**Steel strapping hand tool**

**Who and why**
- Packers in steel yards, timber yards and export packing strap flat loads away from power and air.
- They want one hand tool that tensions the strap, joins it and cuts it, with no separate seals to buy, carry or lose.

**Use**
- EN 13246 steel strap, 16 and 19 mm wide, 0.5 to 0.75 mm thick, fed from a coil that stays attached.
- The tool goes on and comes off a closed loop from the side.
- Usual strap tension is 5,000 N, at times 7,000 N.
- Hand force is at most 320 N in usual work.
- Only the supply strap is cut. The cut must not nick the strap beneath, at any thickness.
- It works on flat faces from 150 mm long.

**Size and mass**
- At rest it fits a box compartment of 450 x 120 x 370 mm.
- Mass is at most 4.5 kg, because it is carried all shift.

**Environment and care**
- Dust, damp and rough handling; weekly oiling is acceptable.
- Worn parts are changed on site with ordinary hand tools.

**Volume and cost**
- 2,000 a year.
- Works cost at most 190 euros.

**The maker**
- A forge and machine shop for hand tools.
- Its furnaces treat steel only.
- No single piece may need more than 15,000 euros of tooling.

## Design

**What the strap asks of the tool**

Two jobs set the loads. Tensioning must reach 7,000 N; I size for 8,000 N at the strap. Joining must shear two layers of 0.75 mm strap, and I allow 26 kN for that, an estimate to be tested. Both loads can act together, because the strap stays tight while it is joined.

The coil stays attached, so a slotted spindle that winds up the strap is out: it needs a cut end. A toothed wheel passes any length. The wheel drives the upper layer, and a fixed toothed gripper below holds the lower one. Punch, cutter and wheel stand in a row along a 118 mm foot. The side opposite the wall stays open for the strap.

**Pressing the wheel down without a huge spring**

If teeth grip with a coefficient of 0.6, 8,000 N needs about 13 kN of pressure. No spring that a hand can lift gives that, so the strap must make the pressure itself. The wheel hangs on a rocker, below and beside its pivot. With two 0.75 mm layers in place, the axle is 28 mm below and 17 mm beside the pivot. The pull wedges the wheel down with 8,000 x 28 / 17 = 13 kN, about 13.7 kN with the reaction of the pawl carrier. A light spring only starts the bite.

The holding pawls could sit on the rocker, but their torque would then act on it too. The pressure would rise to 8,000 x 44 / 17 = 21 kN, and pushing the lever against its forward stop could lift the wheel. I put pawls and lever stops on a separate carrier. Its slot rides on a 12 mm peg of the frame and slopes at 25 degrees, close to the wheel's path, so the frame takes the torque.

The rocker swings 12 degrees and lifts the axle by 3.8 mm. A stop screw keeps the teeth 0.2 mm apart when the tool is empty.

**Lever, wheel and ratchet**

A small wheel saves hand force. At 32 mm diameter, with the knob 293 mm from the axle, the ratio is 293 / 16 = 18. Usual work takes 5,000 / 18.3 = 273 N, and 8,000 N takes 437 N, so I size the levers for 460 N. A lever about 40 mm longer would use up the 370 mm height.

The ratchet has 18 teeth. A 70 degree stroke feeds three teeth, or 17 mm of strap. One holding pawl would let the strap slip back by up to 5.6 mm. Two pawls half a tooth apart halve that.

**Shearing a joint by hand**

The joint is six Z-shaped slits in two rows, whose shoulders lock when the layers slide. Each shoulder is 1.8 mm deep, so in 0.75 mm strap they bear on 6 x 1.8 x 0.75 = 8.1 mm². At 5,000 N that is about 620 MPa, which is why I don't use fewer. The punch's three crests step down by 0.2 mm each, so they shear in turn.

For 26 kN from 320 N on a 336 mm lever, the crank arm can be only 4.1 mm. No separate crank pin fits there, so the crank becomes an eccentric cam. Its throw is 3.05 mm. A swing of 160 degrees moves the dies by 5.9 mm, and the worst hand force is 26,000 x 3.05 / 336 = 236 N before friction.

A return spring would have to pull the dies out of sheared strap and would load every working stroke. Instead, two pegs on the cam head catch hooks on the die holder and lift it. Open, the dies stand 5.1 mm above the bed. Two lifters raise the joint off the punch so that it can leave sideways.

**Cutting one layer and sparing the other**

The 60 degree cutter moves with the dies. As set, its edge stops 0.77 mm above the bed, just over a 0.75 mm lower layer. For 0.5 mm strap it must go 0.25 mm deeper. The cam therefore turns on a shaft with 0.4 mm eccentricity. A slotted plate turns this shaft through 120 degrees and moves the cam by 2 x 0.4 x sin 60 = 0.69 mm in all.

**Two strap widths in one path**

For 19 mm strap the path is 19.3 mm wide. For 16 mm, the fixed guides slide forward 1.5 mm, and a 1.52 mm ring moves from behind the front guide to before it. That leaves 16.3 mm, still centred on the punch. A link from the feed shaft swings the front guide open as the wheel lifts.

**Frame, cover and bearings**

An open C-frame alone would hold the cam shaft at one end. A bolted cover supports the other end, guides the die holder and guards the dies. Two 8 mm dowels locate it.

The foot bends where it meets the wall. Even if only the 35 mm of ledge left beside the lifter wells carried the punch, the stress from the punch would be 26,000 x 13 / (35 x 11² / 6) = about 480 MPa. With full strap pull as well I expect about 560 MPa at the throat, still to be tested. Frame and cover are 42CrMo4; the frame is hardened to 45 HRC and has a 4 mm throat radius.

Cam and follower run on loose 2 mm needles. A plain bush in the cam, with a friction coefficient of 0.1, would add 26,000 x 0.1 x 9 / 336 = 70 N at the hand.

**Processes that fit 2,000 a year**

- Frame, cover, die holder, cam head, tension head and carrier are forged and then machined. They need draft, and stock on their seats.
- The rocker is aluminium A356. A pressure die would break the tooling limit, so it is cast by gravity, with draft and fillets. The shop can't age aluminium, so it stays as cast. The strap presses the axle toward the pivot, so the rocker works mainly as a strut, but its strength as cast isn't shown: the stress in its front cheek must be worked out.
- Both bars are milled from bought 6082-T6 aluminium bar, which comes aged and yields at about 250 MPa. At 460 N the sealing bar sees 460 x 223 / 756 = 136 MPa where its pocket ends. The steel tangs reach 78 and 66 mm into the bars, so the pocket flanks see about 165 MPa at most. With tangs 20 mm shorter it would be about 360 MPa, and the flanks would yield.
- Lifters, strap guides, depth plate and link are laser cut from stock thicknesses. Lifters and strap guides are each one shape used twice. This serves the cost aim.
- Shafts and the follower roller are turned, hardened and ground. Punch, dies and cutter are high-speed steel M2; wheel and gripper are tool steel O1.
- Knobs are moulded.
- Needles, drawn-cup bearings, circlips, standard pins and screws are bought.

**Order of assembly**

Gripper, lifters and punch go into the frame. Dies and follower go into the holder. The bar is screwed to the cam head, the needles are set in grease, and the eccentric shaft goes in. Holder and cam are laid on the wall, and the cover closes them in.

The rocker gets its bearings, wheel, feed shaft, ratchet, tension lever and carrier on the bench. The carrier slides onto the peg, then the pivot shaft and spring go in. Front guide, cutter, guide plate and strap guides come last.

**Check against the brief**

- Strap widths: met, with paths of 19.3 and 16.3 mm.
- Tension of 7,000 N: sized for 8,000 N; to be tested. The teeth need a grip of about 0.6, so a dull wheel will skid. The joint's shoulders then bear 7,000 / 8.1 = 860 MPa, so sample joints need pull tests. In 0.5 mm strap they bear 7,000 / 5.4 = 1,300 MPa and may burst. Deeper shoulders would not help, as even plain 16 mm strap then bears 7,000 / (16 x 0.5) = 875 MPa and is near breaking, so the tool must be marked with the highest pull on the knob for each strap size, set by those tests. It shows no tension, so it must come with a spring scale to measure that pull. Even the usual 5,000 N means 5,000 / 5.4 = 930 MPa in 0.5 mm strap, so this need stays open until the buyer says whether lower pulls will do there. As a skid can throw the packer, the pivot must sit more nearly above the axle, so that less grip is enough, but the pivot bore's higher load, the wheel's smaller lift and the greater hand force to free it from tight strap must be worked out.
- Hand force: to be tested. By calculation it is 273 N tensioning and 236 N sealing before friction, but the punching force is an estimate, and I have no figure yet for lifting the wheel off tight strap.
- Lower strap not nicked by the cut: the adjustment covers both thicknesses, but as set the edge clears a 0.75 mm layer by only 0.02 mm. Settings that allow for the tolerances of strap and tool must be worked out, then tested with sample joints.
- On and off from the side: the opening under the dies is 5.1 mm as set and 4.7 mm at the deepest setting, but only 4.1 mm over the lifters. Under the lifted wheel and front guide it is about 4 mm, but only plain strap passes there. Passage of the finished joint is to be tested.
- Flat face of 150 mm: met, 132 mm over the guide screws.
- Box size: met, 407 x 103 x 330 mm at rest. The sealing lever needs about 450 mm of headroom as it swings over.
- Mass of 4.5 kg: not yet shown. The model comes to about 4.4 kg with both bars in aluminium, but the forgings' draft and the moved pivot have still to be added in. In steel the bars would add 0.64 kg, which makes about 5.05 kg. How the aluminium pockets stand up to daily strokes is to be tested.
- Damp and dust: most steel pieces are plated or blackened, but dies, punch, cutter, follower, cam shaft, dowels and springs are bare and rely on oil; to be tested.
- Rough handling: no proof yet; the as-cast rocker and the bakelite knobs need drop tests.
- Site repair: met but for the pawls. Screws, pins and circlips release the toothed and cutting pieces. The pawl pins are pressed in with 0.03 mm, so their driving force must be calculated, and the fit eased if a hammer and punch can't move them. The rocker's two bearings need a press, so the rocker is sold as a spare with both pressed in, at a higher price than bearings alone. The wheel needs the feed shaft out. The dies take longest, because the rocker, the cover and the die holder must come off first.
- No power and no seals: met.
- Cost: not costed. Before release, works cost must be added up against 190 euros, and each piece's tooling against 15,000 euros. Gravity casting, laser-cut plates, repeated pieces and bought bearings serve it.
- Weak spot: the rocker's front pivot bore. It takes about two thirds of a 16 kN wheel load, or 10,500 / (11 x 11.3) = 84 MPa on unaged aluminium. Its wear needs a test.

The moved pivot, the marked pulls and the spring scale are not yet in the model that follows. All three hold up its release.

design.py (build123d, millimetres) builds the pieces and their assembly, and ends with product, the parts list, where each made piece names the folder of its shop programs. Its other words: bodies: what moves as one, the first standing still; joins: how the copies of a body hold; joints: a tree, each at 0 in the pose drawn; stops: copies that meet at the end of a range; loops: pins that close a linkage; followers: pushed along until they touch; springs: their two ends; order: each copy with the way it comes from, and how far; show: about six seconds of the product at work; along: threaded on before the wire is fixed; pushed: stays until it is moved on; yearly: how many are made in a year; spec: the ratings, loads, sizes and flows of such a product. Part 1 of 2:

FILE: design.py
"""Manual sealless strapping tool for 16 and 19 mm steel strap. The strap runs along x; it goes in from the front (-y)."""
from math import asin, atan2, cos, degrees, dist, radians, sin, sqrt, tan

from build123d import *


RUN, PRESS, END_PLAY = 0.04, 0.03, 0.2  # off a running shaft, on a pressed one, beside a turning piece
PIN_FIT, CUP_FIT, SNUG = 0.02, 0.03, 0.02  # off the seat of a bought dowel, and of a drawn-cup bearing (R6); at a face that locates
RACE_FIT, NEEDLE_PLAY = 0.01, 0.03  # off the race in a drawn cup (h6); play of a shaft on its needles

# Strap path (EN 13246 strap, two layers of 0.5 to 0.75)
MID, BED, PATH_W, NARROW_SHIFT = 21, 14, 19.3, 1.5  # for 16 mm strap the guides on both sides move in by the shift
STRAP_PULL, PUNCH_FORCE, HAND = 8000, 26000, 460  # newtons: at the wheel's rim, through two layers of 0.75, on a knob

# Frame and cover
FOOT_L, FOOT_W, FOOT_R, LIP_H = 118, 52, 5, 4
RAMP, RAMP_Z, POCKET_RAMP_Z = 40, 5, 3.5
PUNCH_POCKET, PAWL_POCKET, POCKET_R = (14, 62, 9), (68, 89, 7.5), 3  # from x, to x, floor
PAWL_POCKET_Y, GUSSET_X, GUSSET_R, THROAT_R = 14, 91, 17.5, 4  # the foot stays solid and braced where it carries the wheel
LEDGE_Z, RIB_X, RIB_Y, RIB_TOP, RIB_R, RIB_CORNERS = 11, (14, 79), 50, 47, 8, (8, 18)  # the ledge behind the punch locates it
ANCHOR, ANCHOR_D, ANCHOR_ROOT, ANCHOR_SLOPE, ANCHOR_IN = (64.5, 17.5), 12, 1.5, 25, 6  # peg in the pawl carrier's slot
NOTCH_W, NOTCH_DEPTH = 7, 9
BODY_L, BODY_TOP, BODY_R, COVER_Z, COVER_EDGE, LEAD_IN, LEAD_IN_X = 82, 108, 24, 22, 1.5, 3, 22
COVER_T, WALL_Y, BACK_Y, WAY = 8, 34, 43, (15, 66)  # the slideway's ends
LUG_X, LUG_H, LUG_R, SHELF_X, SHELF_R = 97, 22, 3, 79, 8
PAD_X, PAD_W, PAD_TOP, PAD_R, SEAT_DEPTH = 84, 14, 95.5, 6, 3
WINDOW_X, WINDOW_Z, WINDOW_R, PLATE_TAB = 60.7, 41, 3.5, (84, 28, 37)
COVER_SCREWS = [((7.5, 30), 6), ((7.5, 61), 6), ((72.5, 84), 6), ((73.5, 28.5), 8)]
COVER_DOWELS, COVER_DOWEL_D, COVER_FIX_L, COVER_TAP = [(7.5, 45.5), (73.5, 62)], 8, 18, 13

# Sealer
CAM, CAM_R, THROW, CAM_W, SWING, REST = (41, 92), 22, 3.05, 16, 160, 1
NEEDLE, CAM_BEARING, ROLLER_BEARING = (2, 15.8), (18, 22, 31), (16, 20, 28)  # DIN 5402 loose needles: shaft, bore, count
SHAFT_D, ECCENTRIC, DEPTH_HEX, SPACER_D = 16, 0.4, 14, 23
NECK_X, NECK_LOW, BAR_RISE, COLLAR_L, COLLAR_W = 34.5, 5, 17.5, 3, 18
STOP_X, STOP_TOP, STOP_D, STOP_L = 21, 31.5, 6, 16
LIFT_R, LIFT_D, LIFT_L, HOOK_TOP, HOOK_REACH, HOOK_PLAY, HOOK_BACK = 18, 6, 24, 101, 1.6, 0.1, (12, 81.5)
ROLLER_D, HOLDER_Z, HOLDER_FLOOR, HOLDER_TOP, WAY_PLAY = 32, 25.5, 40, 69, 0.05
CRESTS, HUMP_PITCH, HUMP_R, HUMP_SLOPE, PUNCH_X, PUNCH_TOP = (25, 39, 53), 14, 10, 30, (18, 59), 13.9
STAGGER = 0.2  # each crest of the punch is lower than the last, so that they shear in turn
NARROW, WIDE, SHEAR_GAP, DIE_EDGE, DIE_Z, DIE_LIP = 3.2, 5, 0.15, 11.5, 19.1, 1.2  # half widths
PUNCH_SCREWS, PUNCH_DOWEL, PUNCH_SEAT = (21.7, 49.7), 35.7, 4.5
DIE_SCREWS, DIE_DOWEL, DIE_ROW, DIE_SEAT, DOWEL_D = (28.5, 55.5), 42.5, 7.5, 37, 3
CUTTER_X, CUTTER_T, CUTTER_Y, CUTTER_Z, CUTTER_TOP, CUTTER_ANGLE = 61, 4.76, (3.2, 31.2), 20.7, 34, 60
CUTTER_PIN_Z, CUTTER_PIN_IN, CUTTER_GROOVE = 29.5, 8.7, (3.2, 1.5)
LIFTERS, LIFTER_T, LIFTER_WEB, LIFTER_Z = (28.5, 56.5), 6.35, 6, (8.5, 28.5, 33.2)  # heel, and the tab's underside and top
TOE_NOSE, TOE_CREST = (24.8, 13.7), (26.9, 15.05)
GROOVE_W, GROOVE_DEPTH, GROOVE_Z, TAB_SLOT = 6.7, 6.3, (12.5, 33.5), (5, 2.4)
PLATE_T, PLATE_R, PLATE_RIM, PLATE_SET, SLOT_R, SLOT_ARC = 3.04, 13.5, 19.5, -10, 13, 120

# Levers
BAR_ROOT, BAR_TIP, BAR_R = (24, 16), (19, 15), 7  # high, thick
SEAL_BAR, SEAL_SCREWS, TENSION_BAR, LEAN = 280, (17, 48), 228.5, 19.7
TENSION_SCREWS, TANG_H, TANG_Y, TANG_END, TANG_R, BAR_SEAT = (23, 36), 15, -1, 30, 2.5, -3  # long tangs spare the aluminium bars
KNOB_D, KNOB_FLAT = 47, 21
STUD_D, STUD_L, STUD_IN, KNOB_THREAD = 10, 35, 14, 25

# Tensioner
PIVOT, PIVOT_D, AXLE, LIFT = (88, 60), 11, (103, 30.5), 12
FRONT_BEARING, REAR_BEARING = (14, 20, 12), (20, 26, 16)  # ISO 3245 drawn cups
CHEEK_Y, REAR_Y, BRIDGE_X, BRIDGE_Z, DRAFT = 11.3, (43.2, 59.4), 98.5, 48.5, 2
ROCKER_BACK = [(112, 47, 14), (97, 71, 6), (92, 71, 6), (*PIVOT, 12.5)]
FRONT_CHEEK = [*ROCKER_BACK, (76, 42, -8), (*AXLE, 15.5), (106, 29.5, 14)]
REAR_CHEEK = [*ROCKER_BACK, (*AXLE, 23)]
HANDLE_W, HANDLE_EDGE, CHEEK_EDGE, BLEND, BOSS_X, BOSS_TOP, BOSS_R = 16, 2.5, 1.5, 4, 124, 91, 7
HANDLE = [(BRIDGE_X - 1, PIVOT[1], 0), (116, 57, 5), (138, 30, -24), (223.5, 39.5, 4), (138, 51, 20),
          (BOSS_X + 5, 77.5, -5), (BOSS_X, BOSS_TOP, 0), (BRIDGE_X - 1, BOSS_TOP, 0)]
SPRING_Z, SPRING_D, SPRING_WIRE, SPRING_BORE, PLUG = 83, 7, 1.4, 8.5, 10
GAP_SCREW, GAP_SEAT, KEEPER_Y, KEEPER_GROOVE = (38.5, 54), 118, 51, (9.4, 5)
WHEEL_D, WHEEL_W, WHEEL_MODULE, WHEEL_GROOVES, WHEEL_GROOVE, DRIVE_HEX = 32, 16, 0.5, 7, 0.8, 16
WHEEL_Y, SHAFT_END, SHIM, CLIP = 13.2, 3, (14, 20, 1), (13.4, 1)
SHAFT_FILLET = 0.9  # at the front journal's shoulder
GRIPPER_D, GRIPPER_Z, KNOCK_OUT, WIRE, WIRE_D, WIRE_L = 17.5, (7.5, 14.3), 4, (19, 10.5), 2.5, 12
GRIP_PITCH, GRIP_RIM, GRIP_VEES = 1.5, (1.4, 0.8), ((90, 0.72), (120, 0.41))  # angle and depth across the strap, and along it
TEETH, RATCHET_R, ROOT_R, ROOT_FILLET, LAND = 18, 18, 16.3, 1.25, 2
HEAD_R, HEAD_W, HEAD_NECK, FORK_W, FORK_FLOOR, STROKE = 21, 18, 43.5, 12, 35, 70
PAWL_R, PAWL_HALF, PAWL_HUB, PAWL_PIN_D, PAWL_BORE = 28.5, 17, 5, 6, 6.1
PIN_HEAD_D, PIN_HEADS = 8.5, (14, 2)
TAKE_UP, RIDE = 5, (3.8, 9.3, 0)  # degrees: overtravel at each end of the stroke; lift of the drive, short and long pawl at rest
PAWL_SPRING_D, PAWL_SPRING_WIRE, PAWL_SPRING_BORE, PAWL_SPRING_SEAT = 4.5, 0.5, 5, 41.5
CARRIER_T, CARRIER_TURN, CARRIER_FACE, CARRIER_HUB, JAW = 4, 125, 22, 12, (6.5, 8.5, 3)

# Guides
GUIDE_PIVOT, GUIDE_PIN, GUIDE_PIN_D, GUIDE_T, BUSH_D, LINK_T = (71, 35.5), (72.5, 24.5), 4, 8.25, 6.5, 1.52
FLANGE_D, FINGER_STEP, FINGER_LOW, FINGER_BEVEL = 9.5, ((-6, -13), (18, -23)), -24, 1.5
GUIDE_SCREWS, GUIDE_SCREW_Z, GUIDE_TAP, GUIDE_Y, GUIDE_Z = (24, 32), 4.8, 6.2, (14, 38), (0.5, 9.5, 21.5)
GUIDE_THREAD = 8
FINGER_GROOVE = ((8, -19), (8, -14), 4.5, 3)  # from, to, width, depth
CLEAR = {4: 4.5, 5: 5.5, 6: 6.6, 8: 9}  # ISO 273 clearance holes
PITCH = {4: 0.7, 5: 0.8, 6: 1, 8: 1.25, 10: 1.5}  # ISO metric coarse
CORE = {4: 3.3, 5: 4.2, 6: 5, 8: 6.8, 10: 8.5}
COUNTERBORE, SINK_D = {4: 7.5, 5: 9}, 8.96  # for ISO 4762 heads, and an ISO 10642 M4 head


def turned(point, angle, origin=(0, 0)):
    """A point given about origin, turned anticlockwise."""
    c, s = cos(radians(angle)), sin(radians(angle))
    return origin[0] + point[0] * c - point[1] * s, origin[1] + point[0] * s + point[1] * c


def seen_from(origin, point):
    return point[0] - origin[0], point[1] - origin[1]


LOBE = turned((THROW, 0), 270 - SWING - REST)  # the lobe points straight down at the end of the swing
LOBE_AT_REST = turned(LOBE, REST, CAM)
ROLLER = (CAM[0], LOBE_AT_REST[1] - sqrt((CAM_R + ROLLER_D / 2) ** 2 - (LOBE_AT_REST[0] - CAM[0]) ** 2))
RETURN_PEG = turned((-LIFT_R, 0), -REST)  # lifts the holder's hooks as the lever comes home
NECK_TOP = BAR_RISE + BAR_ROOT[0] / 2 + 0.5
JOURNAL = turned((ECCENTRIC, 0), PLATE_SET, CAM)
DEPTH_SCREW = (JOURNAL[0], JOURNAL[1] - SLOT_R)
HOLDER_HALF = (WALL_Y - COVER_T) / 2 - WAY_PLAY
ROLLER_RING = (ROLLER_BEARING[1], ROLLER_D, CAM_W, 0.5)  # bore, outside, length, chamfer
ROLLER_SHAFT = (0, ROLLER_BEARING[0] - NEEDLE_PLAY, 2 * HOLDER_HALF - END_PLAY, 0.5)
CAM_RACE = (0, CAM_BEARING[0] - NEEDLE_PLAY, WALL_Y - COVER_T - END_PLAY, 0.4)
SPACER_RING = (CAM_BEARING[0], SPACER_D, (WALL_Y - COVER_T - CAM_W) / 2 - END_PLAY, 0.3)
LEDGE_Y, PATH_Y = MID + WIDE + SNUG, MID - PATH_W / 2
CARRIER_Y = REAR_Y[1] + END_PLAY
HEAD_Y = CARRIER_Y + CARRIER_T + END_PLAY + HEAD_W / 2
CARRIER_HALF = HEAD_Y - CARRIER_Y
ANCHOR_Y = CARRIER_Y + ANCHOR_IN - 2 * END_PLAY
SHIM_Y = HEAD_Y + CARRIER_HALF + END_PLAY
CUP_Y = CHEEK_Y - FRONT_BEARING[2] - 0.1  # the cup's lip stands out under the shim
CLIP_Y = (CUP_Y - SHIM[2] - CLIP[1] - END_PLAY, SHIM_Y + SHIM[2])
DRIVE_PIN, HOLDING_PIN = (PIN_HEADS[0], HEAD_W), (PIN_HEADS[1], 2 * CARRIER_HALF)
TOOTH, ADVANCE = 360 / TEETH, STROKE - 2 * TAKE_UP
PAWL = turned((0, PAWL_R), -PAWL_HALF)
PAWL_BACK = PAWL[1] + PAWL_HUB
LINK_Y = CHEEK_Y + END_PLAY
CUT = Mode.SUBTRACT
BASE = (Align.CENTER, Align.CENTER, Align.MIN)


def outline(corners):
    """A face through corners (u, v) or (u, v, fillet radius)."""
    face = Face(Wire.make_polygon([c[:2] for c in corners]))
    for u, v, radius in (c for c in corners if len(c) == 3):
        face = face.fillet_2d(radius, [face.vertices().sort_by_distance((u, v, 0))[0]])
    return face


def belt(circles):
    """A face of arcs and their tangents, anticlockwise round circles (u, v, radius); a negative radius is hollow."""
    lines = []
    for (*a, ra), (*b, rb) in zip(circles, circles[1:] + circles[:1]):
        way = degrees(atan2(b[1] - a[1], b[0] - a[0]) + asin((ra - rb) / dist(a, b)))
        lines.append(Edge.make_line(turned((0, -ra), way, a), turned((0, -rb), way, b)))
    arcs = [Edge.make_tangent_arc(lines[k - 1] @ 1, lines[k - 1] % 1, lines[k] @ 0) for k, c in enumerate(circles) if c[2]]
    return Face(Wire(lines + arcs))


def rectangle(u0, v0, u1, v1, *radius):
    return outline([(u0, v0, *radius), (u1, v0, *radius), (u1, v1, *radius), (u0, v1, *radius)])


def disc(d):
    return Face(Wire.make_circle(d / 2))


def slot(a, b, width):
    return belt([(*a, width / 2), (*b, width / 2)])


def extrude_y(face, y0, y1, mode=Mode.ADD):
    """Extrudes a side view (x, z)."""
    extrude(Plane.XZ.offset(-y0) * face, y1 - y0, dir=(0, 1, 0), mode=mode)


def extrude_x(face, x0, x1, mode=Mode.ADD):
    """Extrudes an end view (y, z)."""
    extrude(Plane.YZ.offset(x0) * face, x1 - x0, dir=(1, 0, 0), mode=mode)


def extrude_z(face, z0, z1, mode=Mode.ADD):
    """Extrudes a plan (x, y)."""
    extrude(Plane.XY.offset(z0) * face, z1 - z0, dir=(0, 0, 1), mode=mode)


def at(point, y, angle=0):
    """A place in the side view, turned anticlockwise as seen from the front."""
    return Pos(point[0], y, point[1]) * Rot(0, -angle, 0)


# Where a piece's own z points
FRONT, BACK, LEFT, RIGHT, DOWN = Rot(90, 0, 0), Rot(-90, 0, 0), Rot(0, -90, 0), Rot(0, 90, 0), Rot(180, 0, 0)


def hole(place, d, depth):
    """A hole into the face that looks along the place's z."""
    with Locations(place * Pos(0, 0, -depth)):
        Cylinder(d / 2, depth, align=BASE, mode=CUT)


def tapped(place, d, depth):
    """A blind thread, drilled three pitches deeper."""
    hole(place, d, depth)
    hole(place, CORE[d], depth + 3 * PITCH[d])


def hexagon_corners(flats):
    return [turned((0, flats / sqrt(3)), 60 * k) for k in range(6)]


def hexagon(flats, z0, z1, mode=Mode.ADD):
    extrude_z(outline(hexagon_corners(flats)), z0, z1, mode)


def revolved(profile, mode=Mode.ADD):
    """Revolves corners (radius, z)."""
    revolve(Plane.XZ * outline(profile), Axis.Z, mode=mode)


def ring_profile(bore, outside, length, edge):
    r = outside / 2
    return [(bore / 2, 0), (r - edge, 0), (r, edge), (r, length - edge), (r - edge, length), (bore / 2, length)]


def make_ring(bore, outside, length, edge=0.2):
    with BuildPart() as ring:
        revolved(ring_profile(bore, outside, length, edge))
    return ring.part


# Body

LUG_LOW, LUG_TOP = PIVOT[1] - LUG_H / 2, PIVOT[1] + LUG_H / 2
LUG = [(BODY_L, LUG_LOW, 5), (LUG_X, LUG_LOW, 2), (LUG_X, LUG_TOP, LUG_R)]


def ramp(z):
    """What a lead-in ramp that starts at height z takes off the foot's open side."""
    return outline([(0, z), ((BED - z) / tan(radians(RAMP)), BED), (0, BED)])


def pocket_outline(x0, x1, floor):
    return rectangle(x0, floor, x1, 3 * BED, POCKET_R)


def lifter_well(x):
    return rectangle(x - GROOVE_W / 2, TOE_NOSE[0] - 1.4, x + GROOVE_W / 2, WALL_Y + GROOVE_DEPTH + 1.3, 2.5)


def make_frame():
    with BuildPart() as ledge:  # the room over it
        extrude_y(rectangle(PUNCH_POCKET[0], LEDGE_Z, PUNCH_POCKET[1], 3 * BED), 0, WALL_Y - END_PLAY)
        fillet(ledge.edges(), THROAT_R)
    with BuildPart() as frame:
        extrude_y(outline([(0, 0), (FOOT_L, 0), (FOOT_L, BED), (GUSSET_X, BED, GUSSET_R), (GUSSET_X, LUG_LOW, 5), (LUG_X, LUG_LOW),
                           (LUG_X, LUG_TOP, LUG_R), (BODY_L, LUG_TOP, 5), (BODY_L, BODY_TOP, BODY_R), (0, BODY_TOP, BODY_R)]), 0, BACK_Y)
        add(ledge.part, mode=CUT)
        extrude_x(rectangle(-WALL_Y, BED, WALL_Y, 2 * BODY_TOP, THROAT_R), -FOOT_R, FOOT_L + FOOT_R, CUT)  # throat
        left, right = ([(x + way * 1.5 * RIB_R, LIP_H), (x, LIP_H, RIB_R), (x, RIB_TOP, r)] for x, way, r in zip(RIB_X, (-1, 1), RIB_CORNERS))
        extrude_y(outline([(RIB_X[0], 0), *right, *left[::-1]]), BACK_Y, RIB_Y)
        extrude_z(rectangle(0, BACK_Y, FOOT_L, FOOT_W), 0, LIP_H)
        extrude_z(rectangle(0, 0, FOOT_L, FOOT_W, FOOT_R), 0, BODY_TOP, Mode.INTERSECT)
        extrude_y(Pos(*ANCHOR) * disc(ANCHOR_D), RIB_Y, ANCHOR_Y)
        fillet(frame.edges(Select.LAST).filter_by(GeomType.CIRCLE).sort_by(Axis.Y)[0], ANCHOR_ROOT)
        extrude_x(ramp(RAMP_Z), 0, FOOT_L, CUT)
        extrude_y(pocket_outline(*PUNCH_POCKET), 0, LEDGE_Y, CUT)
        extrude_y(pocket_outline(*PAWL_POCKET), 0, PAWL_POCKET_Y, CUT)  # the bed between the pockets is the cutter's anvil
        for x0, x1, floor in (PUNCH_POCKET, PAWL_POCKET):
            extrude_x(ramp(POCKET_RAMP_Z), x0, x1, CUT)
        extrude_y(rectangle(PUNCH_POCKET[0], POCKET_RAMP_Z, PUNCH_POCKET[0] + NOTCH_W, BED + POCKET_R, POCKET_R), 0, NOTCH_DEPTH, CUT)
        for x in LIFTERS:
            extrude_y(slot((x, GROOVE_Z[0]), (x, GROOVE_Z[1]), GROOVE_W), WALL_Y - THROAT_R, WALL_Y + GROOVE_DEPTH, CUT)
            extrude_z(lifter_well(x), 0, GROOVE_Z[0], CUT)
        for place, d in [(JOURNAL, SHAFT_D), (PIVOT, PIVOT_D), *[(p, CLEAR[d]) for p, d in COVER_SCREWS],
                         *[(p, COVER_DOWEL_D + SNUG) for p in COVER_DOWELS]]:
            hole(at(place, RIB_Y) * BACK, d, RIB_Y - WALL_Y)
        for x in PUNCH_SCREWS:
            hole(Pos(x, MID, 0) * DOWN, CLEAR[4], BED)
            hole(Pos(x, MID, 0) * DOWN, COUNTERBORE[4], PUNCH_SEAT)
        hole(Pos(PUNCH_DOWEL, MID, 0) * DOWN, DOWEL_D - PIN_FIT, BED)
        hole(Pos(AXLE[0], MID, BED), GRIPPER_D, BED - GRIPPER_Z[0])
        hole(Pos(AXLE[0], MID, BED), KNOCK_OUT, BED)
        hole(Pos(FOOT_L, *WIRE) * RIGHT, WIRE_D, WIRE_L)  # to free the gripper, its pin is driven on into it
        for y in GUIDE_SCREWS:
            tapped(Pos(0, y, GUIDE_SCREW_Z) * LEFT, 4, GUIDE_TAP)
            tapped(Pos(FOOT_L, y, GUIDE_SCREW_Z) * RIGHT, 4, GUIDE_TAP)
    return frame.part


def cover_outline():
    corner = BODY_TOP - BODY_R
    return belt([(3, COVER_Z + 3, 3), (WINDOW_X, COVER_Z, 0), (WINDOW_X + WINDOW_R, WINDOW_Z - WINDOW_R, -WINDOW_R),
                 (78, WINDOW_Z, 0), (79, 45, 2), (*PIVOT, -13.3), (BODY_L - BODY_R, corner, BODY_R), (BODY_R, corner, BODY_R)])


def stop_face(x, point, angle):
    """The place at x on a wall's top that a point of the cam head meets squarely at this angle."""
    px, pz = turned(point, angle, CAM)
    return x, pz + (x - px) * tan(radians(angle))


def pad_outline():
    y0, y1 = MID - PAD_W / 2, MID + PAD_W / 2
    return outline([(y0, LUG_TOP - 1), (y1, LUG_TOP - 1), (y1, PAD_TOP, PAD_R), (y0, PAD_TOP, PAD_R)])


def make_cover():
    with BuildPart() as pad:  # seat of the rocker spring
        extrude_y(outline([(WAY[1], LUG_LOW), *LUG[1:], (PAD_X, LUG_TOP, 5), (PAD_X, PAD_TOP), (WAY[1], PAD_TOP)]), 0, WALL_Y)
        extrude_x(pad_outline(), SHELF_X - 1, PAD_X + 7, Mode.INTERSECT)
    with BuildPart() as cover:
        extrude_y(cover_outline(), 0, COVER_T)
        fillet(cover.edges().group_by(Axis.Y)[0], COVER_EDGE)
        swung = [stop_face(x, (STOP_X, STOP_TOP), REST + SWING) for x in (WAY[0], 0)]
        extrude_y(outline([(0, COVER_Z, 3), (WAY[0], COVER_Z), *swung]), COVER_T, WALL_Y)
        resting = [stop_face(x, (NECK_X, NECK_LOW), REST) for x in (SHELF_X, WAY[1])]
        wall = outline([(WAY[1], COVER_Z), (BODY_L, COVER_Z), *LUG, (SHELF_X, LUG_TOP, SHELF_R), *resting])
        extrude_y(wall, CHEEK_Y + END_PLAY, WALL_Y)
        extrude_y((wall & cover_outline()).face(), COVER_T, CHEEK_Y + END_PLAY)
        extrude_y(rectangle(WAY[1], 0, BODY_L, WINDOW_Z), COVER_T, WHEEL_Y, CUT)  # room for the guide pawl and its link
        add(pad.part)
        extrude_x(outline([(0, COVER_Z), (LEAD_IN, COVER_Z), (0, COVER_Z + LEAD_IN)]), LEAD_IN_X, WINDOW_X, CUT)
        with Locations(Pos(LEAD_IN_X, 0, COVER_Z) * BACK):
            Cone(LEAD_IN, 0, LEAD_IN, align=BASE, mode=CUT)
        hole(at(JOURNAL, 0) * FRONT, SHAFT_D, COVER_T)
        hole(at(DEPTH_SCREW, 0) * FRONT, 4, COVER_T)
        hole(at(PIVOT, 0) * FRONT, PIVOT_D, WALL_Y)
        hole(Pos(PAD_X, MID, SPRING_Z) * RIGHT, SPRING_BORE, SEAT_DEPTH)
        tapped(at(GUIDE_PIVOT, WHEEL_Y) * FRONT, 4, GUIDE_THREAD)
        for place, d in COVER_SCREWS:
            tapped(at(place, WALL_Y) * BACK, d, COVER_TAP)
        for place in COVER_DOWELS:
            hole(at(place, WALL_Y) * BACK, COVER_DOWEL_D - PIN_FIT, COVER_FIX_L / 2 + 2)
    return cover.part


# Sealer

def humps(crest, way, stagger=0):
    """Side view of three round humps that reach the height crest; way is 1 for up, -1 for down."""
    apex = crest + way * HUMP_R * (1 / cos(radians(HUMP_SLOPE)) - 1)
    valley = apex - way * HUMP_PITCH / 2 * tan(radians(HUMP_SLOPE))
    wave = [c for x in CRESTS for c in ((x, apex, HUMP_R), (x + HUMP_PITCH / 2, valley, HUMP_R / 3))]
    wave = [(CRESTS[0] - HUMP_PITCH / 2, valley), *wave[:-1], wave[-1][:2]]
    return [(x, z - stagger * (x - CRESTS[0]) / HUMP_PITCH, *radius) for x, z, *radius in wave]


def shear_line(side, gap=0):
    """Plan of one row of Z-shaped slits: it steps inward at each crest, on the cutter's side."""
    line = [(PUNCH_X[0], WIDE + gap)]
    for x in CRESTS:
        back = x + HUMP_PITCH / 2 - gap
        line += [(x + gap, WIDE + gap), (x + gap, NARROW + gap), (back, NARROW + gap), (back, WIDE + gap)]
    return [(x, side * y) for x, y in [*line[:-2], (PUNCH_X[1], NARROW + gap)]]


def make_punch():
    floor = PUNCH_POCKET[2]
    with BuildPart() as punch:
        extrude_z(outline(shear_line(-1) + shear_line(1)[::-1]), floor, PUNCH_TOP + 1)
        extrude_y(outline([*humps(PUNCH_TOP, 1, STAGGER), (WAY[1], 0), (WAY[0], 0)]), -DIE_EDGE, DIE_EDGE, Mode.INTERSECT)
        for x, d in [*[(x, 4) for x in PUNCH_SCREWS], (PUNCH_DOWEL, DOWEL_D)]:
            hole(Pos(x, 0, floor) * DOWN, d, BED)
    return punch.part


def make_die(side):
    with BuildPart() as die:
        extrude_z(outline([*shear_line(side, SHEAR_GAP), *[(x, side * DIE_EDGE) for x in PUNCH_X[::-1]]]), DIE_Z - 1, HOLDER_Z)
        extrude_y(outline([*humps(DIE_Z, -1), (WAY[1], DIE_SEAT), (WAY[0], DIE_SEAT)]), -MID, MID, Mode.INTERSECT)
        for x, d in [*[(x, 4) for x in DIE_SCREWS], (DIE_DOWEL, DOWEL_D)]:
            hole(Pos(x, side * DIE_ROW, HOLDER_Z), d, BED)
    return die.part


CUTTER_BEVEL = CUTTER_T / 2 / tan(radians(CUTTER_ANGLE / 2))


def cutter_groove():
    """It hangs on the holder's pin, and slides out forward when the guide plate is off."""
    return slot((MID, CUTTER_PIN_Z - CUTTER_Z), (WALL_Y, CUTTER_PIN_Z - CUTTER_Z), CUTTER_GROOVE[0])


def make_cutter():
    high = CUTTER_TOP - CUTTER_Z
    with BuildPart() as cutter:  # a chisel; it meets the upper layer after the dies have sheared both
        extrude_x(outline([(0, CUTTER_T / 2), (CUTTER_BEVEL, 0), (high, 0), (high, CUTTER_T), (CUTTER_BEVEL, CUTTER_T)]), *CUTTER_Y)
        extrude_z(cutter_groove(), 0, CUTTER_GROOVE[1], CUT)
    return cutter.part


def holder_outline():
    x0, x1, peg, hook = WAY[0] + WAY_PLAY, WAY[1] - WAY_PLAY, CAM[0] - LIFT_R, CAM[1] + LIFT_D / 2 + HOOK_PLAY
    post, low, (back, knee) = peg - LIFT_D / 2 - 0.3, HOLDER_Z - DIE_LIP, HOOK_BACK
    return outline([(x0, low), (x1, low), (x1, HOLDER_TOP, 2), (post, HOLDER_TOP, 14), (post, hook, 2.5), (peg + HOOK_REACH, hook),
                    (peg + HOOK_REACH, HOOK_TOP, 2), (back, HOOK_TOP, 6), (back, knee, 4), (x0, knee - 5, 7)])


def make_die_holder():
    with BuildPart() as holder:
        extrude_y(holder_outline(), -HOLDER_HALF, HOLDER_HALF)
        extrude_x(rectangle(-CAM_W / 2 - END_PLAY, HOLDER_FLOOR, CAM_W / 2 + END_PLAY, HOOK_TOP), 0, WAY[1], CUT)
        extrude_x(rectangle(-DIE_EDGE - SNUG, 0, DIE_EDGE + SNUG, HOLDER_Z), *WAY, CUT)  # its lips line up the dies and take their side thrust
        extrude_x(rectangle(HOLDER_HALF - TAB_SLOT[1], LIFTER_Z[1], MID, LIFTER_Z[1] + TAB_SLOT[0]), *WAY, CUT)
        extrude_y(rectangle(CUTTER_X, 0, WAY[1], CUTTER_TOP), -MID, MID, CUT)
        hole(at(ROLLER, HOLDER_HALF) * BACK, ROLLER_BEARING[0], 2 * HOLDER_HALF)
        hole(Pos(CUTTER_X, 0, CUTTER_PIN_Z) * RIGHT, DOWEL_D, CUTTER_PIN_IN)
        for y in (-DIE_ROW, DIE_ROW):
            hole(Pos(DIE_DOWEL, y, HOLDER_Z) * DOWN, DOWEL_D - PIN_FIT, 7)
            for x in DIE_SCREWS:
                hole(Pos(x, y, HOOK_TOP), COUNTERBORE[4], HOOK_TOP - DIE_SEAT)
                hole(Pos(x, y, DIE_SEAT), CLEAR[4], DIE_SEAT - HOLDER_Z)
    return holder.part


def lifter_outline():
    """The strap slides in over its toe, which stands in a notch of the punch and raises the joint's lobe above the crests."""
    y0, y1, tab = WALL_Y + 0.1, WALL_Y + 0.1 + LIFTER_WEB, WALL_Y + 0.1 - TAB_SLOT[1]
    heel, seat, top = LIFTER_Z
    return outline([(TOE_NOSE[0], heel, 1), (y1, heel, 1), (y1, top), (tab, top), (tab, seat), (y0, seat),
                    (y0, TOE_NOSE[1], 2.5), (*TOE_CREST, 1), TOE_NOSE])


def make_lifter():
    with BuildPart() as lifter:
        extrude_z(lifter_outline(), 0, LIFTER_T)
    return lifter.part


def tang_outline(screws, play=0):
    half, end = TANG_H / 2 + play, screws[-1] + TANG_END + 10 * play
    return outline([(-2, -half - 3), (0, -half - 3), (0, -half, TANG_R), (end, -half, 7),
                    (end, half, 7), (0, half, TANG_R), (0, half + 3), (-2, half + 3)])


def cam_outline():
    return belt([(*LOBE, CAM_R), (27, NECK_LOW - 5, -5), (NECK_X, NECK_LOW, 0), (NECK_X, NECK_TOP, 0), (25, NECK_TOP - 4, 4), (14, 31.5, -6)])


def make_cam_head():
    with BuildPart() as head:
        extrude_y(cam_outline(), -CAM_W / 2, CAM_W / 2)
        extrude_y(Pos(NECK_X, BAR_RISE) * tang_outline(SEAL_SCREWS), TANG_Y, CAM_W / 2)
        extrude_y(rectangle(NECK_X - COLLAR_L, NECK_LOW, NECK_X, NECK_TOP), -COLLAR_W / 2, COLLAR_W / 2)
        extrude_y(Pos(*RETURN_PEG) * disc(LIFT_D), -LIFT_L / 2, LIFT_L / 2)
        for place, d in [((0, 0), CAM_BEARING[1]), *[((NECK_X + x, BAR_RISE), 5) for x in SEAL_SCREWS]]:
            hole(at(place, CAM_W / 2) * BACK, d, CAM_W)
        hole(Pos(STOP_X, 0, STOP_TOP), STOP_D, STOP_L)
    return head.part


def make_eccentric_shaft():
    with BuildPart() as shaft:
        revolved(ring_profile(0, SHAFT_D - RUN, BACK_Y, 0.5))
        add(Pos(-ECCENTRIC, 0, COVER_T + 0.1) * make_ring(*CAM_RACE))
        with BuildPart():  # hexagon for the depth plate
            with Locations((0, 0, -PLATE_T - END_PLAY)):
                Cylinder((SHAFT_D - RUN) / 2, PLATE_T + END_PLAY, align=BASE)
            hexagon(DEPTH_HEX, -PLATE_T - END_PLAY, 0, Mode.INTERSECT)
        Cylinder((SHAFT_D - RUN) / 2, COVER_T, align=BASE)  # front journal
        with Locations((0, 0, -PLATE_T - END_PLAY)):
            Cone(1.5, 0, 1.5, align=BASE, mode=CUT)  # centre hole
    return shaft.part


def make_depth_plate():
    with BuildPart() as plate:
        with BuildSketch():
            ends = [(*turned((0, -SLOT_R), a), PLATE_RIM - SLOT_R) for a in (-SLOT_ARC / 2, SLOT_ARC / 2)]
            add(belt([(0, 0, PLATE_R), *ends]))
            arc = Edge.make_circle(SLOT_R, start_angle=270 - SLOT_ARC / 2, end_angle=270 + SLOT_ARC / 2)
            SlotArc(arc, 2 * (PLATE_RIM - SLOT_R))
            SlotArc(arc, CLEAR[4], mode=CUT)
        extrude(amount=PLATE_T)
        hexagon(DEPTH_HEX + END_PLAY, 0, PLATE_T, CUT)
    return plate.part


# Levers

def make_bar(length, screws):
    """A tapered bar along x with rounded edges, milled from bought bar."""
    half = BAR_ROOT[1] / 2
    with BuildPart() as bar:
        sections = []
        for x, (h, t) in ((0, BAR_ROOT), (length, BAR_TIP)):
            sections.append(Plane.YZ.offset(x) * rectangle(-t / 2, -h / 2, t / 2, h / 2, BAR_R))
        loft(sections, ruled=True)
        extrude_y(tang_outline(screws, RUN), TANG_Y, half, CUT)  # the pocket's flanks carry the lever's moment
        for x in screws:
            hole(Pos(x, -half, 0) * FRONT, CLEAR[5], half)
            hole(Pos(x, -half, 0) * FRONT, COUNTERBORE[5], half + BAR_SEAT)
        tapped(Pos(length, 0, 0) * RIGHT, STUD_D, STUD_IN + 2.5)
    return bar.part


def make_knob():
    with BuildPart() as knob:
        Sphere(KNOB_D / 2)
        split(bisect_by=Plane.XY.offset(-KNOB_FLAT))
        tapped(Pos(0, 0, -KNOB_FLAT) * DOWN, STUD_D, KNOB_THREAD)
    return knob.part


# Tensioner

def rocker_casting(stock=0):
    """The rocker before its slot and bores, parted at the handle's middle plane, with stock on its rear face."""
    parting = Plane.XZ.offset(-MID)
    with BuildPart() as handle:  # with the spring boss at its root
        extrude(parting * belt(HANDLE), HANDLE_W / 2, both=True, taper=DRAFT)
        fillet(handle.edges().filter_by(Axis.X).group_by(Axis.Z)[-2], BOSS_R)
        fillet([e for e in handle.edges() if e.center().X > BOSS_X - 1 and abs(e.center().Y - MID) > HANDLE_W / 2 - 0.1], HANDLE_EDGE)
    with BuildPart() as cheeks:
        extrude(parting * belt(FRONT_CHEEK), MID, taper=DRAFT)
        fillet(cheeks.edges().group_by(Axis.Y)[0], CHEEK_EDGE)
        extrude(-(parting * belt(REAR_CHEEK)), REAR_Y[1] + stock - MID, taper=DRAFT)
    with BuildPart() as rocker:
        add([cheeks.part, handle.part])
        fillet([e for e in new_edges(cheeks.part, handle.part, combined=rocker.part) if e.center().X > BRIDGE_X], BLEND)
    return rocker.part


def make_rocker():
    with BuildPart() as rocker:
        add(rocker_casting())
        extrude_y(outline([(0, 0), (BOSS_X + 5, 0), (BOSS_X + 5, BRIDGE_Z), (BRIDGE_X, BRIDGE_Z), (BRIDGE_X, BODY_TOP), (0, BODY_TOP)]), CHEEK_Y, REAR_Y[0], CUT)
        hole(at(PIVOT, 0) * FRONT, PIVOT_D, REAR_Y[1])
        hole(at(AXLE, 0) * FRONT, FRONT_BEARING[1] - CUP_FIT, MID)
        hole(at(AXLE, REAR_Y[1]) * BACK, REAR_BEARING[1] - CUP_FIT, MID)
        hole(Pos(BOSS_X, MID, SPRING_Z) * RIGHT, SPRING_BORE, BOSS_X - BRIDGE_X)
        hole(Pos(BOSS_X, MID, SPRING_Z) * RIGHT, PLUG, PLUG + 3)
        hole(Pos(GAP_SEAT, *GAP_SCREW) * RIGHT, 5, GAP_SEAT - BRIDGE_X)
        hole(Pos(GAP_SEAT + 10, *GAP_SCREW) * RIGHT, 14, 10)  # seat of the lock nut
        hole(at(PIVOT, KEEPER_Y) * RIGHT, 4, 13)
    return rocker.part


def pivot_profile():
    r, (groove, width) = (PIVOT_D - RUN) / 2, KEEPER_GROOVE
    ends = ring_profile(0, 2 * r, REAR_Y[1], 0.5)
    z0, z1 = KEEPER_Y - width / 2, KEEPER_Y + width / 2
    return [*ends[:3], (r, z0), (groove / 2, z0), (groove / 2, z1), (r, z1), *ends[3:]]


def make_pivot_shaft():
    with BuildPart() as shaft:
        revolved(pivot_profile())
    return shaft.part


FEED_STEPS = (CUP_Y - SHAFT_END - 0.6, WHEEL_Y + SHAFT_FILLET, WHEEL_Y + WHEEL_W, HEAD_Y - FORK_W / 2, HEAD_Y + FORK_W / 2 - END_PLAY, SHIM_Y + SHAFT_END + 0.5)


def make_feed_shaft():
    start, wheel, shoulder, ratchet, tail, end = FEED_STEPS
    race = (FRONT_BEARING[0] - RACE_FIT) / 2
    with BuildPart() as shaft:
        revolved([(r, start + z) for r, z in ring_profile(0, FRONT_BEARING[0] - RUN, end - start, 0.5)])
        revolved([(0, CLIP_Y[0]), (race, CLIP_Y[0]), (race, wheel, SHAFT_FILLET), (race + SHAFT_FILLET + 0.02, wheel), (0, wheel)])
        hexagon(DRIVE_HEX - 0.1, wheel, tail)
        with Locations((0, 0, shoulder)):
            Cylinder((REAR_BEARING[0] - RACE_FIT) / 2, REAR_Y[1] - shoulder, align=BASE)
            Cylinder((REAR_BEARING[0] - RUN) / 2, ratchet - shoulder, align=BASE)
        for z in CLIP_Y:  # DIN 471 grooves
            revolved([(CLIP[0] / 2, z), (DRIVE_HEX, z), (DRIVE_HEX, z + CLIP[1] + 0.1), (CLIP[0] / 2, z + CLIP[1] + 0.1)], CUT)
        with Locations(Pos(0, 0, start), Pos(0, 0, end) * DOWN):
            Cone(2, 0, 2, align=BASE, mode=CUT)  # centre holes
    return shaft.part


WHEEL_TEETH = round(WHEEL_D / WHEEL_MODULE) - 2
WHEEL_RINGS = [WHEEL_W * (k + 1) / (WHEEL_GROOVES + 1) for k in range(WHEEL_GROOVES)]


def make_feed_wheel():
    tip, root = WHEEL_D / 2, WHEEL_D / 2 - 2.25 * WHEEL_MODULE
    tooth = [(root, -0.54), (tip, -0.02), (tip, 0.02), (root, 0.54)]
    with BuildPart() as wheel:  # sharp straight teeth, which give no end thrust, crossed by V grooves
        extrude_z(outline([turned(p, 360 * (k + 0.5) / WHEEL_TEETH) for k in range(WHEEL_TEETH) for p in tooth]), 0, WHEEL_W)
        rim = [(tip + 1 - WHEEL_GROOVE - depth, z + side * tan(radians(30))) for z in WHEEL_RINGS for depth, side in ((0, -1), (1, 0), (0, 1))]
        revolved([(0, -1), (tip + 0.2, -1), *rim, (tip + 0.2, WHEEL_W + 1), (0, WHEEL_W + 1)], Mode.INTERSECT)
        hexagon(DRIVE_HEX, 0, WHEEL_W, CUT)
    return wheel.part


def gripper_profile():
    r, high = GRIPPER_D / 2 - 0.1, GRIPPER_Z[1] - GRIPPER_Z[0]
    return [(0, 0), (r, 0), (r, high - GRIP_RIM[1]), (r - GRIP_RIM[0], high), (0, high)]


def make_gripper():
    high, count = GRIPPER_Z[1] - GRIPPER_Z[0], round(GRIPPER_D / GRIP_PITCH)
    with BuildPart() as gripper:  # its rim lies under the bed, so the strap slides up onto the teeth
        revolved(gripper_profile())
        for plane, (angle, depth) in zip((Plane.XZ, Plane.YZ), GRIP_VEES):
            half = depth * tan(radians(angle / 2))
            with BuildSketch(plane):
                with Locations((0, high)), GridLocations(GRIP_PITCH, 0, count, 1):
                    Polygon((0, -depth), (half, 0), (0, depth), (-half, 0))
            extrude(amount=GRIPPER_D, both=True, mode=CUT)
        hole(Pos(GRIPPER_D / 2, WIRE[0] - MID, WIRE[1] - GRIPPER_Z[0]) * RIGHT, WIRE_D + 0.2, GRIPPER_D)
    return gripper.part


def tooth_root(angle):
    """Centre of the round root before the ratchet tooth whose face stands at this angle from the lever."""
    return turned((ROOT_FILLET, ROOT_R), angle)


def ratchet_outline():
    faces = [PAWL_HALF + k * TOOTH for k in range(TEETH)]
    return belt([c for a in faces for c in ((*tooth_root(a), -ROOT_FILLET), (*turned((0, RATCHET_R), a), 0), (*turned((0, RATCHET_R), a + LAND), 0))])


RATCHET_W = FORK_W - 2 * END_PLAY
HOLDING_W = FORK_W / 2 - END_PLAY


def make_ratchet():
    with BuildPart() as ratchet:
        extrude_z(ratchet_outline(), 0, RATCHET_W)
        hexagon(DRIVE_HEX, 0, RATCHET_W, CUT)
    return ratchet.part


def pawl_outline(shorter, ride):
    """About its pin. The short pawl ends half a tooth earlier, which halves the slip-back."""
    tip, throat = (seen_from(PAWL, p) for p in (tooth_root(PAWL_HALF - shorter), turned((8, 14.2), PAWL_HALF - shorter)))
    return belt([(0, 0, PAWL_HUB), (tip[0] - 0.3, PAWL_HUB - 2, 2), (*turned(tip, -ride), ROOT_FILLET - 0.02), (*turned(throat, -ride), -4)])


def make_pawl(width, ride, shorter=0):
    with BuildPart() as pawl:
        extrude_y(pawl_outline(shorter, ride), -width / 2, width / 2)
        hole(Pos(0, width / 2, 0) * BACK, PAWL_BORE, width)
    return pawl.part


HEEL = [turned((x, CARRIER_FACE - 4), CARRIER_TURN) for x in (-7, -13)]  # its flat rests on the pawl carrier


def head_outline():
    half = BAR_ROOT[0] / 2
    return belt([(0, 0, HEAD_R), (*PAWL, 7.5), (half, HEAD_NECK, 0), (-half, HEAD_NECK, 0), (-half - 5, 20, -5), (0, 0, HEAD_R), *[(*p, 4) for p in HEEL]])


def make_tension_head():
    with BuildPart() as head:
        extrude_y(head_outline(), -HEAD_W / 2, HEAD_W / 2)
        extrude_y(Pos(0, HEAD_NECK) * Rot(0, 0, 90) * tang_outline(TENSION_SCREWS), TANG_Y, HEAD_W / 2)
        extrude_y(rectangle(-FORK_FLOOR, -FORK_FLOOR, FORK_FLOOR, FORK_FLOOR), -FORK_W / 2, FORK_W / 2, CUT)
        hole(Pos(0, -HEAD_W / 2, 0) * FRONT, REAR_BEARING[0], HEAD_W / 2)
        for place, d in [((0, 0), FRONT_BEARING[0]), (PAWL, PAWL_PIN_D), *[((0, HEAD_NECK + z), 5) for z in TENSION_SCREWS]]:
            hole(at(place, HEAD_W / 2) * BACK, d, HEAD_W)
        hole(Pos(0, 0, FORK_FLOOR) * DOWN, PAWL_SPRING_BORE, PAWL_SPRING_SEAT - FORK_FLOOR)
    return head.part


CARRIER_RIM = [(8, 36, 8), (-4, 38, 6), (-13, CARRIER_FACE + 3, 3)]


def by_anchor(along, across=0):
    """A point of the carrier, measured from the frame's peg toward the mouth of its slot."""
    return turned(seen_from(AXLE, turned((-along, across), ANCHOR_SLOPE, ANCHOR)), LEAN - CARRIER_TURN)


CARRIER_JAWS = [CARRIER_RIM[0], *[(*by_anchor(JAW[0], side * JAW[1]), JAW[2]) for side in (1, -1)]]


def carrier_outline(stock=0):
    return belt([(u, v, r + stock) for u, v, r in [(0, 0, HEAD_R), *CARRIER_JAWS]])


def anchor_slot():
    """It lies along the wheel's path, so the frame takes the torque of pawls and lever stops, and none of it turns the rocker."""
    return slot(by_anchor(-1), by_anchor(2 * JAW[0]), ANCHOR_D + END_PLAY)


def clevis_corners():
    """The fork's bridge: its flat face stops the tension head's heel, and its slanted one the neck."""
    angle, flank = STROKE - CARRIER_TURN, -BAR_ROOT[0] / 2
    near = (CARRIER_FACE - flank * sin(radians(angle))) / cos(radians(angle))
    return [(*turned((flank, near), angle), 0), (*turned((flank, near + 6.5), angle), 0), *CARRIER_RIM]


def make_pawl_carrier():
    inner = CARRIER_HALF - CARRIER_T
    with BuildPart() as carrier:  # a fork round the tension head; the frame's peg keeps it from turning
        extrude_y(carrier_outline(), -CARRIER_HALF, -inner)
        extrude_y(belt([*CARRIER_JAWS, CARRIER_RIM[-1]]), -inner, -FORK_W / 2)
        extrude_y(belt(clevis_corners()), -inner, inner)
        extrude_y(belt([(0, 0, CARRIER_HUB), *clevis_corners()[1:]]), inner, CARRIER_HALF)
        extrude_y(rectangle(-FORK_FLOOR, 0, FORK_FLOOR, FORK_FLOOR), -FORK_W / 2, FORK_W / 2, CUT)
        extrude_y(anchor_slot(), -CARRIER_HALF, ANCHOR_IN - CARRIER_HALF, CUT)
        hole(Pos(0, -CARRIER_HALF, 0) * FRONT, REAR_BEARING[0], CARRIER_T)
        for place, d in [((0, 0), FRONT_BEARING[0]), (PAWL, PAWL_PIN_D)]:
            hole(at(place, CARRIER_HALF) * BACK, d, 2 * CARRIER_HALF)
        for y in (-FORK_W / 4, FORK_W / 4):
            hole(Pos(0, y, FORK_FLOOR) * DOWN, PAWL_SPRING_BORE, PAWL_SPRING_SEAT - FORK_FLOOR)
    return carrier.part


def pawl_pin_profile(head, length, stock=0):
    """Pressed into both cheeks; the pawls turn on it between them."""
    shank, r = (PAWL_PIN_D + PRESS) / 2 + stock, PIN_HEAD_D / 2
    return [(0, -head), (r - 0.7, -head), (r, 0.7 - head), (r, 0), (shank, 0), (shank, length - 0.5 - stock), (shank - 0.5 - stock, length), (0, length)]


def make_pawl_pin(head, length):
    with BuildPart() as pin:
        revolved(pawl_pin_profile(head, length))
    return pin.part


# Guides

def make_strap_guide():
    (y0, y1), (z0, z1, top), edge = GUIDE_Y, GUIDE_Z, MID + PATH_W / 2
    with BuildPart() as guide:
        extrude_z(outline([(y0, z0, 4), (y1, z0, 2), (y1, top, 1.5), (edge, top, 1.5), (edge, z1, 4), (y0, z1, 4)]), 0, PLATE_T)
        for y in GUIDE_SCREWS:  # slid forward for 16 mm strap
            extrude_z(slot((y, GUIDE_SCREW_Z), (y + NARROW_SHIFT, GUIDE_SCREW_Z), CLEAR[4]), 0, PLATE_T, CUT)
    return guide.part


def guide_pawl_outline():
    return belt([(0, 0, 4.8), (*seen_from(GUIDE_PIVOT, GUIDE_PIN), 4.5), (-1.7, -19, -4),
                 (4.5, FINGER_LOW + 2, 2), (11, FINGER_LOW + 2.5, 2.5), (10.5, -14, 3)])


def guide_relief():
    """Room for the width ring, which lies behind the pawl for 19 mm strap and before it for 16 mm."""
    (x0, _), (x1, _) = FINGER_STEP
    return outline([*FINGER_STEP, (x1, FLANGE_D), (x0, FLANGE_D)])


def make_guide_pawl():
    with BuildPart() as pawl:
        extrude_y(guide_pawl_outline(), 0, GUIDE_T)
        extrude_y(slot(*FINGER_GROOVE[:3]), 0, FINGER_GROOVE[3], CUT)
        extrude_y(guide_relief(), GUIDE_T - LINK_T, GUIDE_T, CUT)
        for y in (0, GUIDE_T):  # lead-ins for the strap's edge
            extrude_x(outline([(y - FINGER_BEVEL, FINGER_LOW), (y + FINGER_BEVEL, FINGER_LOW), (y, FINGER_LOW + FINGER_BEVEL)]), 0, MID, CUT)
        hole(FRONT, BUSH_D, GUIDE_T)
        hole(at(seen_from(GUIDE_PIVOT, GUIDE_PIN), 0) * FRONT, GUIDE_PIN_D + 0.1, GUIDE_T)
    return pawl.part


def guide_bush_profile():
    bore, r, flange, length = 2.1, BUSH_D / 2 - RUN, WHEEL_Y - PATH_Y - RUN, WHEEL_Y - PLATE_T
    return [(bore, 0), (FLANGE_D / 2, 0), (FLANGE_D / 2, flange), (r, flange), (r, length), (bore, length)]


def make_guide_bush():
    with BuildPart() as bush:
        revolved(guide_bush_profile())
    return bush.part


def make_width_ring():
    with BuildPart() as ring:
        Cylinder(FLANGE_D / 2, LINK_T, align=BASE)
        hole(DOWN, BUSH_D + 0.1, LINK_T)
    return ring.part


def make_guide_link():
    pin = seen_from(AXLE, GUIDE_PIN)
    with BuildPart() as link:  # the feed shaft pulls the guide pawl open as the wheel lifts
        extrude_z(slot((0, 0), pin, 8), 0, LINK_T)
        Cylinder(12, LINK_T, align=BASE)
        hole(Pos(0, 0, LINK_T), FRONT_BEARING[0] + END_PLAY, LINK_T)
        hole(Pos(*pin, LINK_T), GUIDE_PIN_D + END_PLAY, LINK_T)
    return link.part


def guide_plate_outline():
    x0, top, (x1, z0, z1) = WINDOW_X + 0.3, WINDOW_Z - 0.3, PLATE_TAB
    tab = [(BODY_L, z0), (x1, z0, 0.5), (x1, z1, 0.5), (BODY_L, z1)]
    return Pos(-GUIDE_PIVOT[0], -GUIDE_PIVOT[1]) * outline([(x0, COVER_Z), (BODY_L, COVER_Z), *tab, (BODY_L, top, 1), (x0, top, WINDOW_R)])


def make_guide_plate():
    low = COVER_Z - GUIDE_PIVOT[1]
    with BuildPart() as plate:
        extrude_z(guide_plate_outline(), 0, PLATE_T)
        extrude_x(outline([(low, 0.5), (low + PLATE_T - 0.5, PLATE_T), (low, PLATE_T)]), -MID, MID, CUT)
        with Locations((0, 0, PLATE_T)):
            CounterSinkHole(CLEAR[4] / 2, SINK_D / 2, counter_sink_angle=90)
    return plate.part


# Bought parts

def make_cap_screw(d, length):
    with BuildPart() as screw:
        Cylinder({4: 7, 5: 8.5, 6: 10, 8: 13}[d] / 2, d, align=BASE)
        chamfer(screw.edges().sort_by(Axis.Z)[-1], d / 10)
        with Locations((0, 0, -length)):
            Cylinder(d / 2, length, align=BASE)
        hexagon(min(d - 1, 6), d * 0.45, d, CUT)
    return screw.part


def make_countersunk_screw(d, length):
    with BuildPart() as screw:
        revolved([(0, -length), (d / 2, -length), (d / 2, -0.62 * d), (1.12 * d, 0), (0, 0)])
        hexagon(2.5, -d / 2, 0, CUT)
    return screw.part


def make_set_screw(d, length):
    with BuildPart() as screw:
        revolved([(r, z - length) for r, z in ring_profile(0, d, length, 0.5)])
        hexagon(d / 2, -0.4 * d, 0, CUT)
    return screw.part


def make_nut():
    with BuildPart() as nut:
        hexagon(8, 0, 4.7)
        hole(DOWN, 5, 4.7)
    return nut.part


def make_circlip():
    with BuildPart() as clip:
        with BuildSketch():
            with Locations((0.4, 0)):
                Circle(8.4)
            with Locations((-8.2, -2.2), (-8.2, 2.2)):
                Circle(1.9)
                Circle(0.85, mode=CUT)
            Circle(CLIP[0] / 2, mode=CUT)
            with Locations((-8, 0)):
                Rectangle(6, 1, mode=CUT)
        extrude(amount=CLIP[1])
    return clip.part

# Assembly

SEAL_LEVER = at(CAM, MID, REST)
SEAL_ROOT = SEAL_LEVER * Pos(NECK_X, 0, BAR_RISE)
TENSION_LEVER = at(AXLE, HEAD_Y, -LEAN)
TENSION_ROOT = TENSION_LEVER * at((0, HEAD_NECK), 0, 90)
CARRIER = at(AXLE, HEAD_Y, CARRIER_TURN - LEAN)
BAR_ENDS = [SEAL_ROOT * Pos(SEAL_BAR, 0, 0) * RIGHT, TENSION_ROOT * Pos(TENSION_BAR, 0, 0) * RIGHT]
PAWL_PLANES = [TENSION_LEVER, CARRIER * Pos(0, -FORK_W / 4, 0), CARRIER * Pos(0, FORK_W / 4, 0)]
NEEDLES = [turned(((bore - NEEDLE[0]) / 2, 0), 360 * k / count, centre)
           for centre, (_, bore, count) in ((ROLLER, ROLLER_BEARING), (CAM, CAM_BEARING)) for k in range(count)]
SPRING_X = (PAD_X - SEAT_DEPTH, BOSS_X - PLUG)

if __name__ == "__main__":
    m4x8, m4x16, m5x10, m6x20 = (make_cap_screw(*size) for size in ((4, 8), (4, 16), (5, 10), (6, 20)))
    dowel, cover_dowel, stud = make_ring(0, DOWEL_D, 10), make_ring(0, COVER_DOWEL_D, COVER_FIX_L, 0.6), make_ring(0, STUD_D, STUD_L, 0.6)
    guide, lifter, knob, shim, circlip = make_strap_guide(), make_lifter(), make_knob(), make_ring(*SHIM, 0.1), make_circlip()
    spacer, needle = make_ring(*SPACER_RING), make_ring(0, *NEEDLE)
    front_cup, rear_cup = (make_ring(bore - RACE_FIT + NEEDLE_PLAY, *outside) for bore, *outside in (FRONT_BEARING, REAR_BEARING))
    pawl_spring = make_ring(PAWL_SPRING_D - 2 * PAWL_SPRING_WIRE, PAWL_SPRING_D, PAWL_SPRING_SEAT - PAWL_BACK, 0.05)
    rocker_spring = make_ring(SPRING_D - 2 * SPRING_WIRE, SPRING_D, SPRING_X[1] - SPRING_X[0], 0.05)
    stud = Part() + Pos(0, 0, -STUD_L) * stud
    end_view = Plane.YZ.location
    assembly = Compound(children=[
        Location() * make_frame(),  # Frame-1
        Location() * make_cover(),  # Cover-1
        *[at(p, BACK_Y) * BACK * m6x20 for p, d in COVER_SCREWS[:3]],  # Cover screw
        at(COVER_SCREWS[3][0], RIB_Y) * BACK * make_cap_screw(8, 25),  # Large cover screw-1
        *[at(p, WALL_Y - COVER_FIX_L / 2) * BACK * cover_dowel for p in COVER_DOWELS],  # Cover dowel
        Pos(AXLE[0], MID, GRIPPER_Z[0]) * make_gripper(),  # Gripper-1
        Pos(FOOT_L, *WIRE) * LEFT * make_ring(1.5, WIRE_D, WIRE_L),  # Gripper pin-1
        *[Pos(x, 0, 0) * end_view * guide for x in (-PLATE_T, FOOT_L)],  # Strap guide
        *[Pos(x, y, GUIDE_SCREW_Z) * way * m4x8 for x, way in ((-PLATE_T, LEFT), (FOOT_L + PLATE_T, RIGHT)) for y in GUIDE_SCREWS],  # Guide screw
        Pos(0, MID, 0) * make_punch(),  # Punch-1
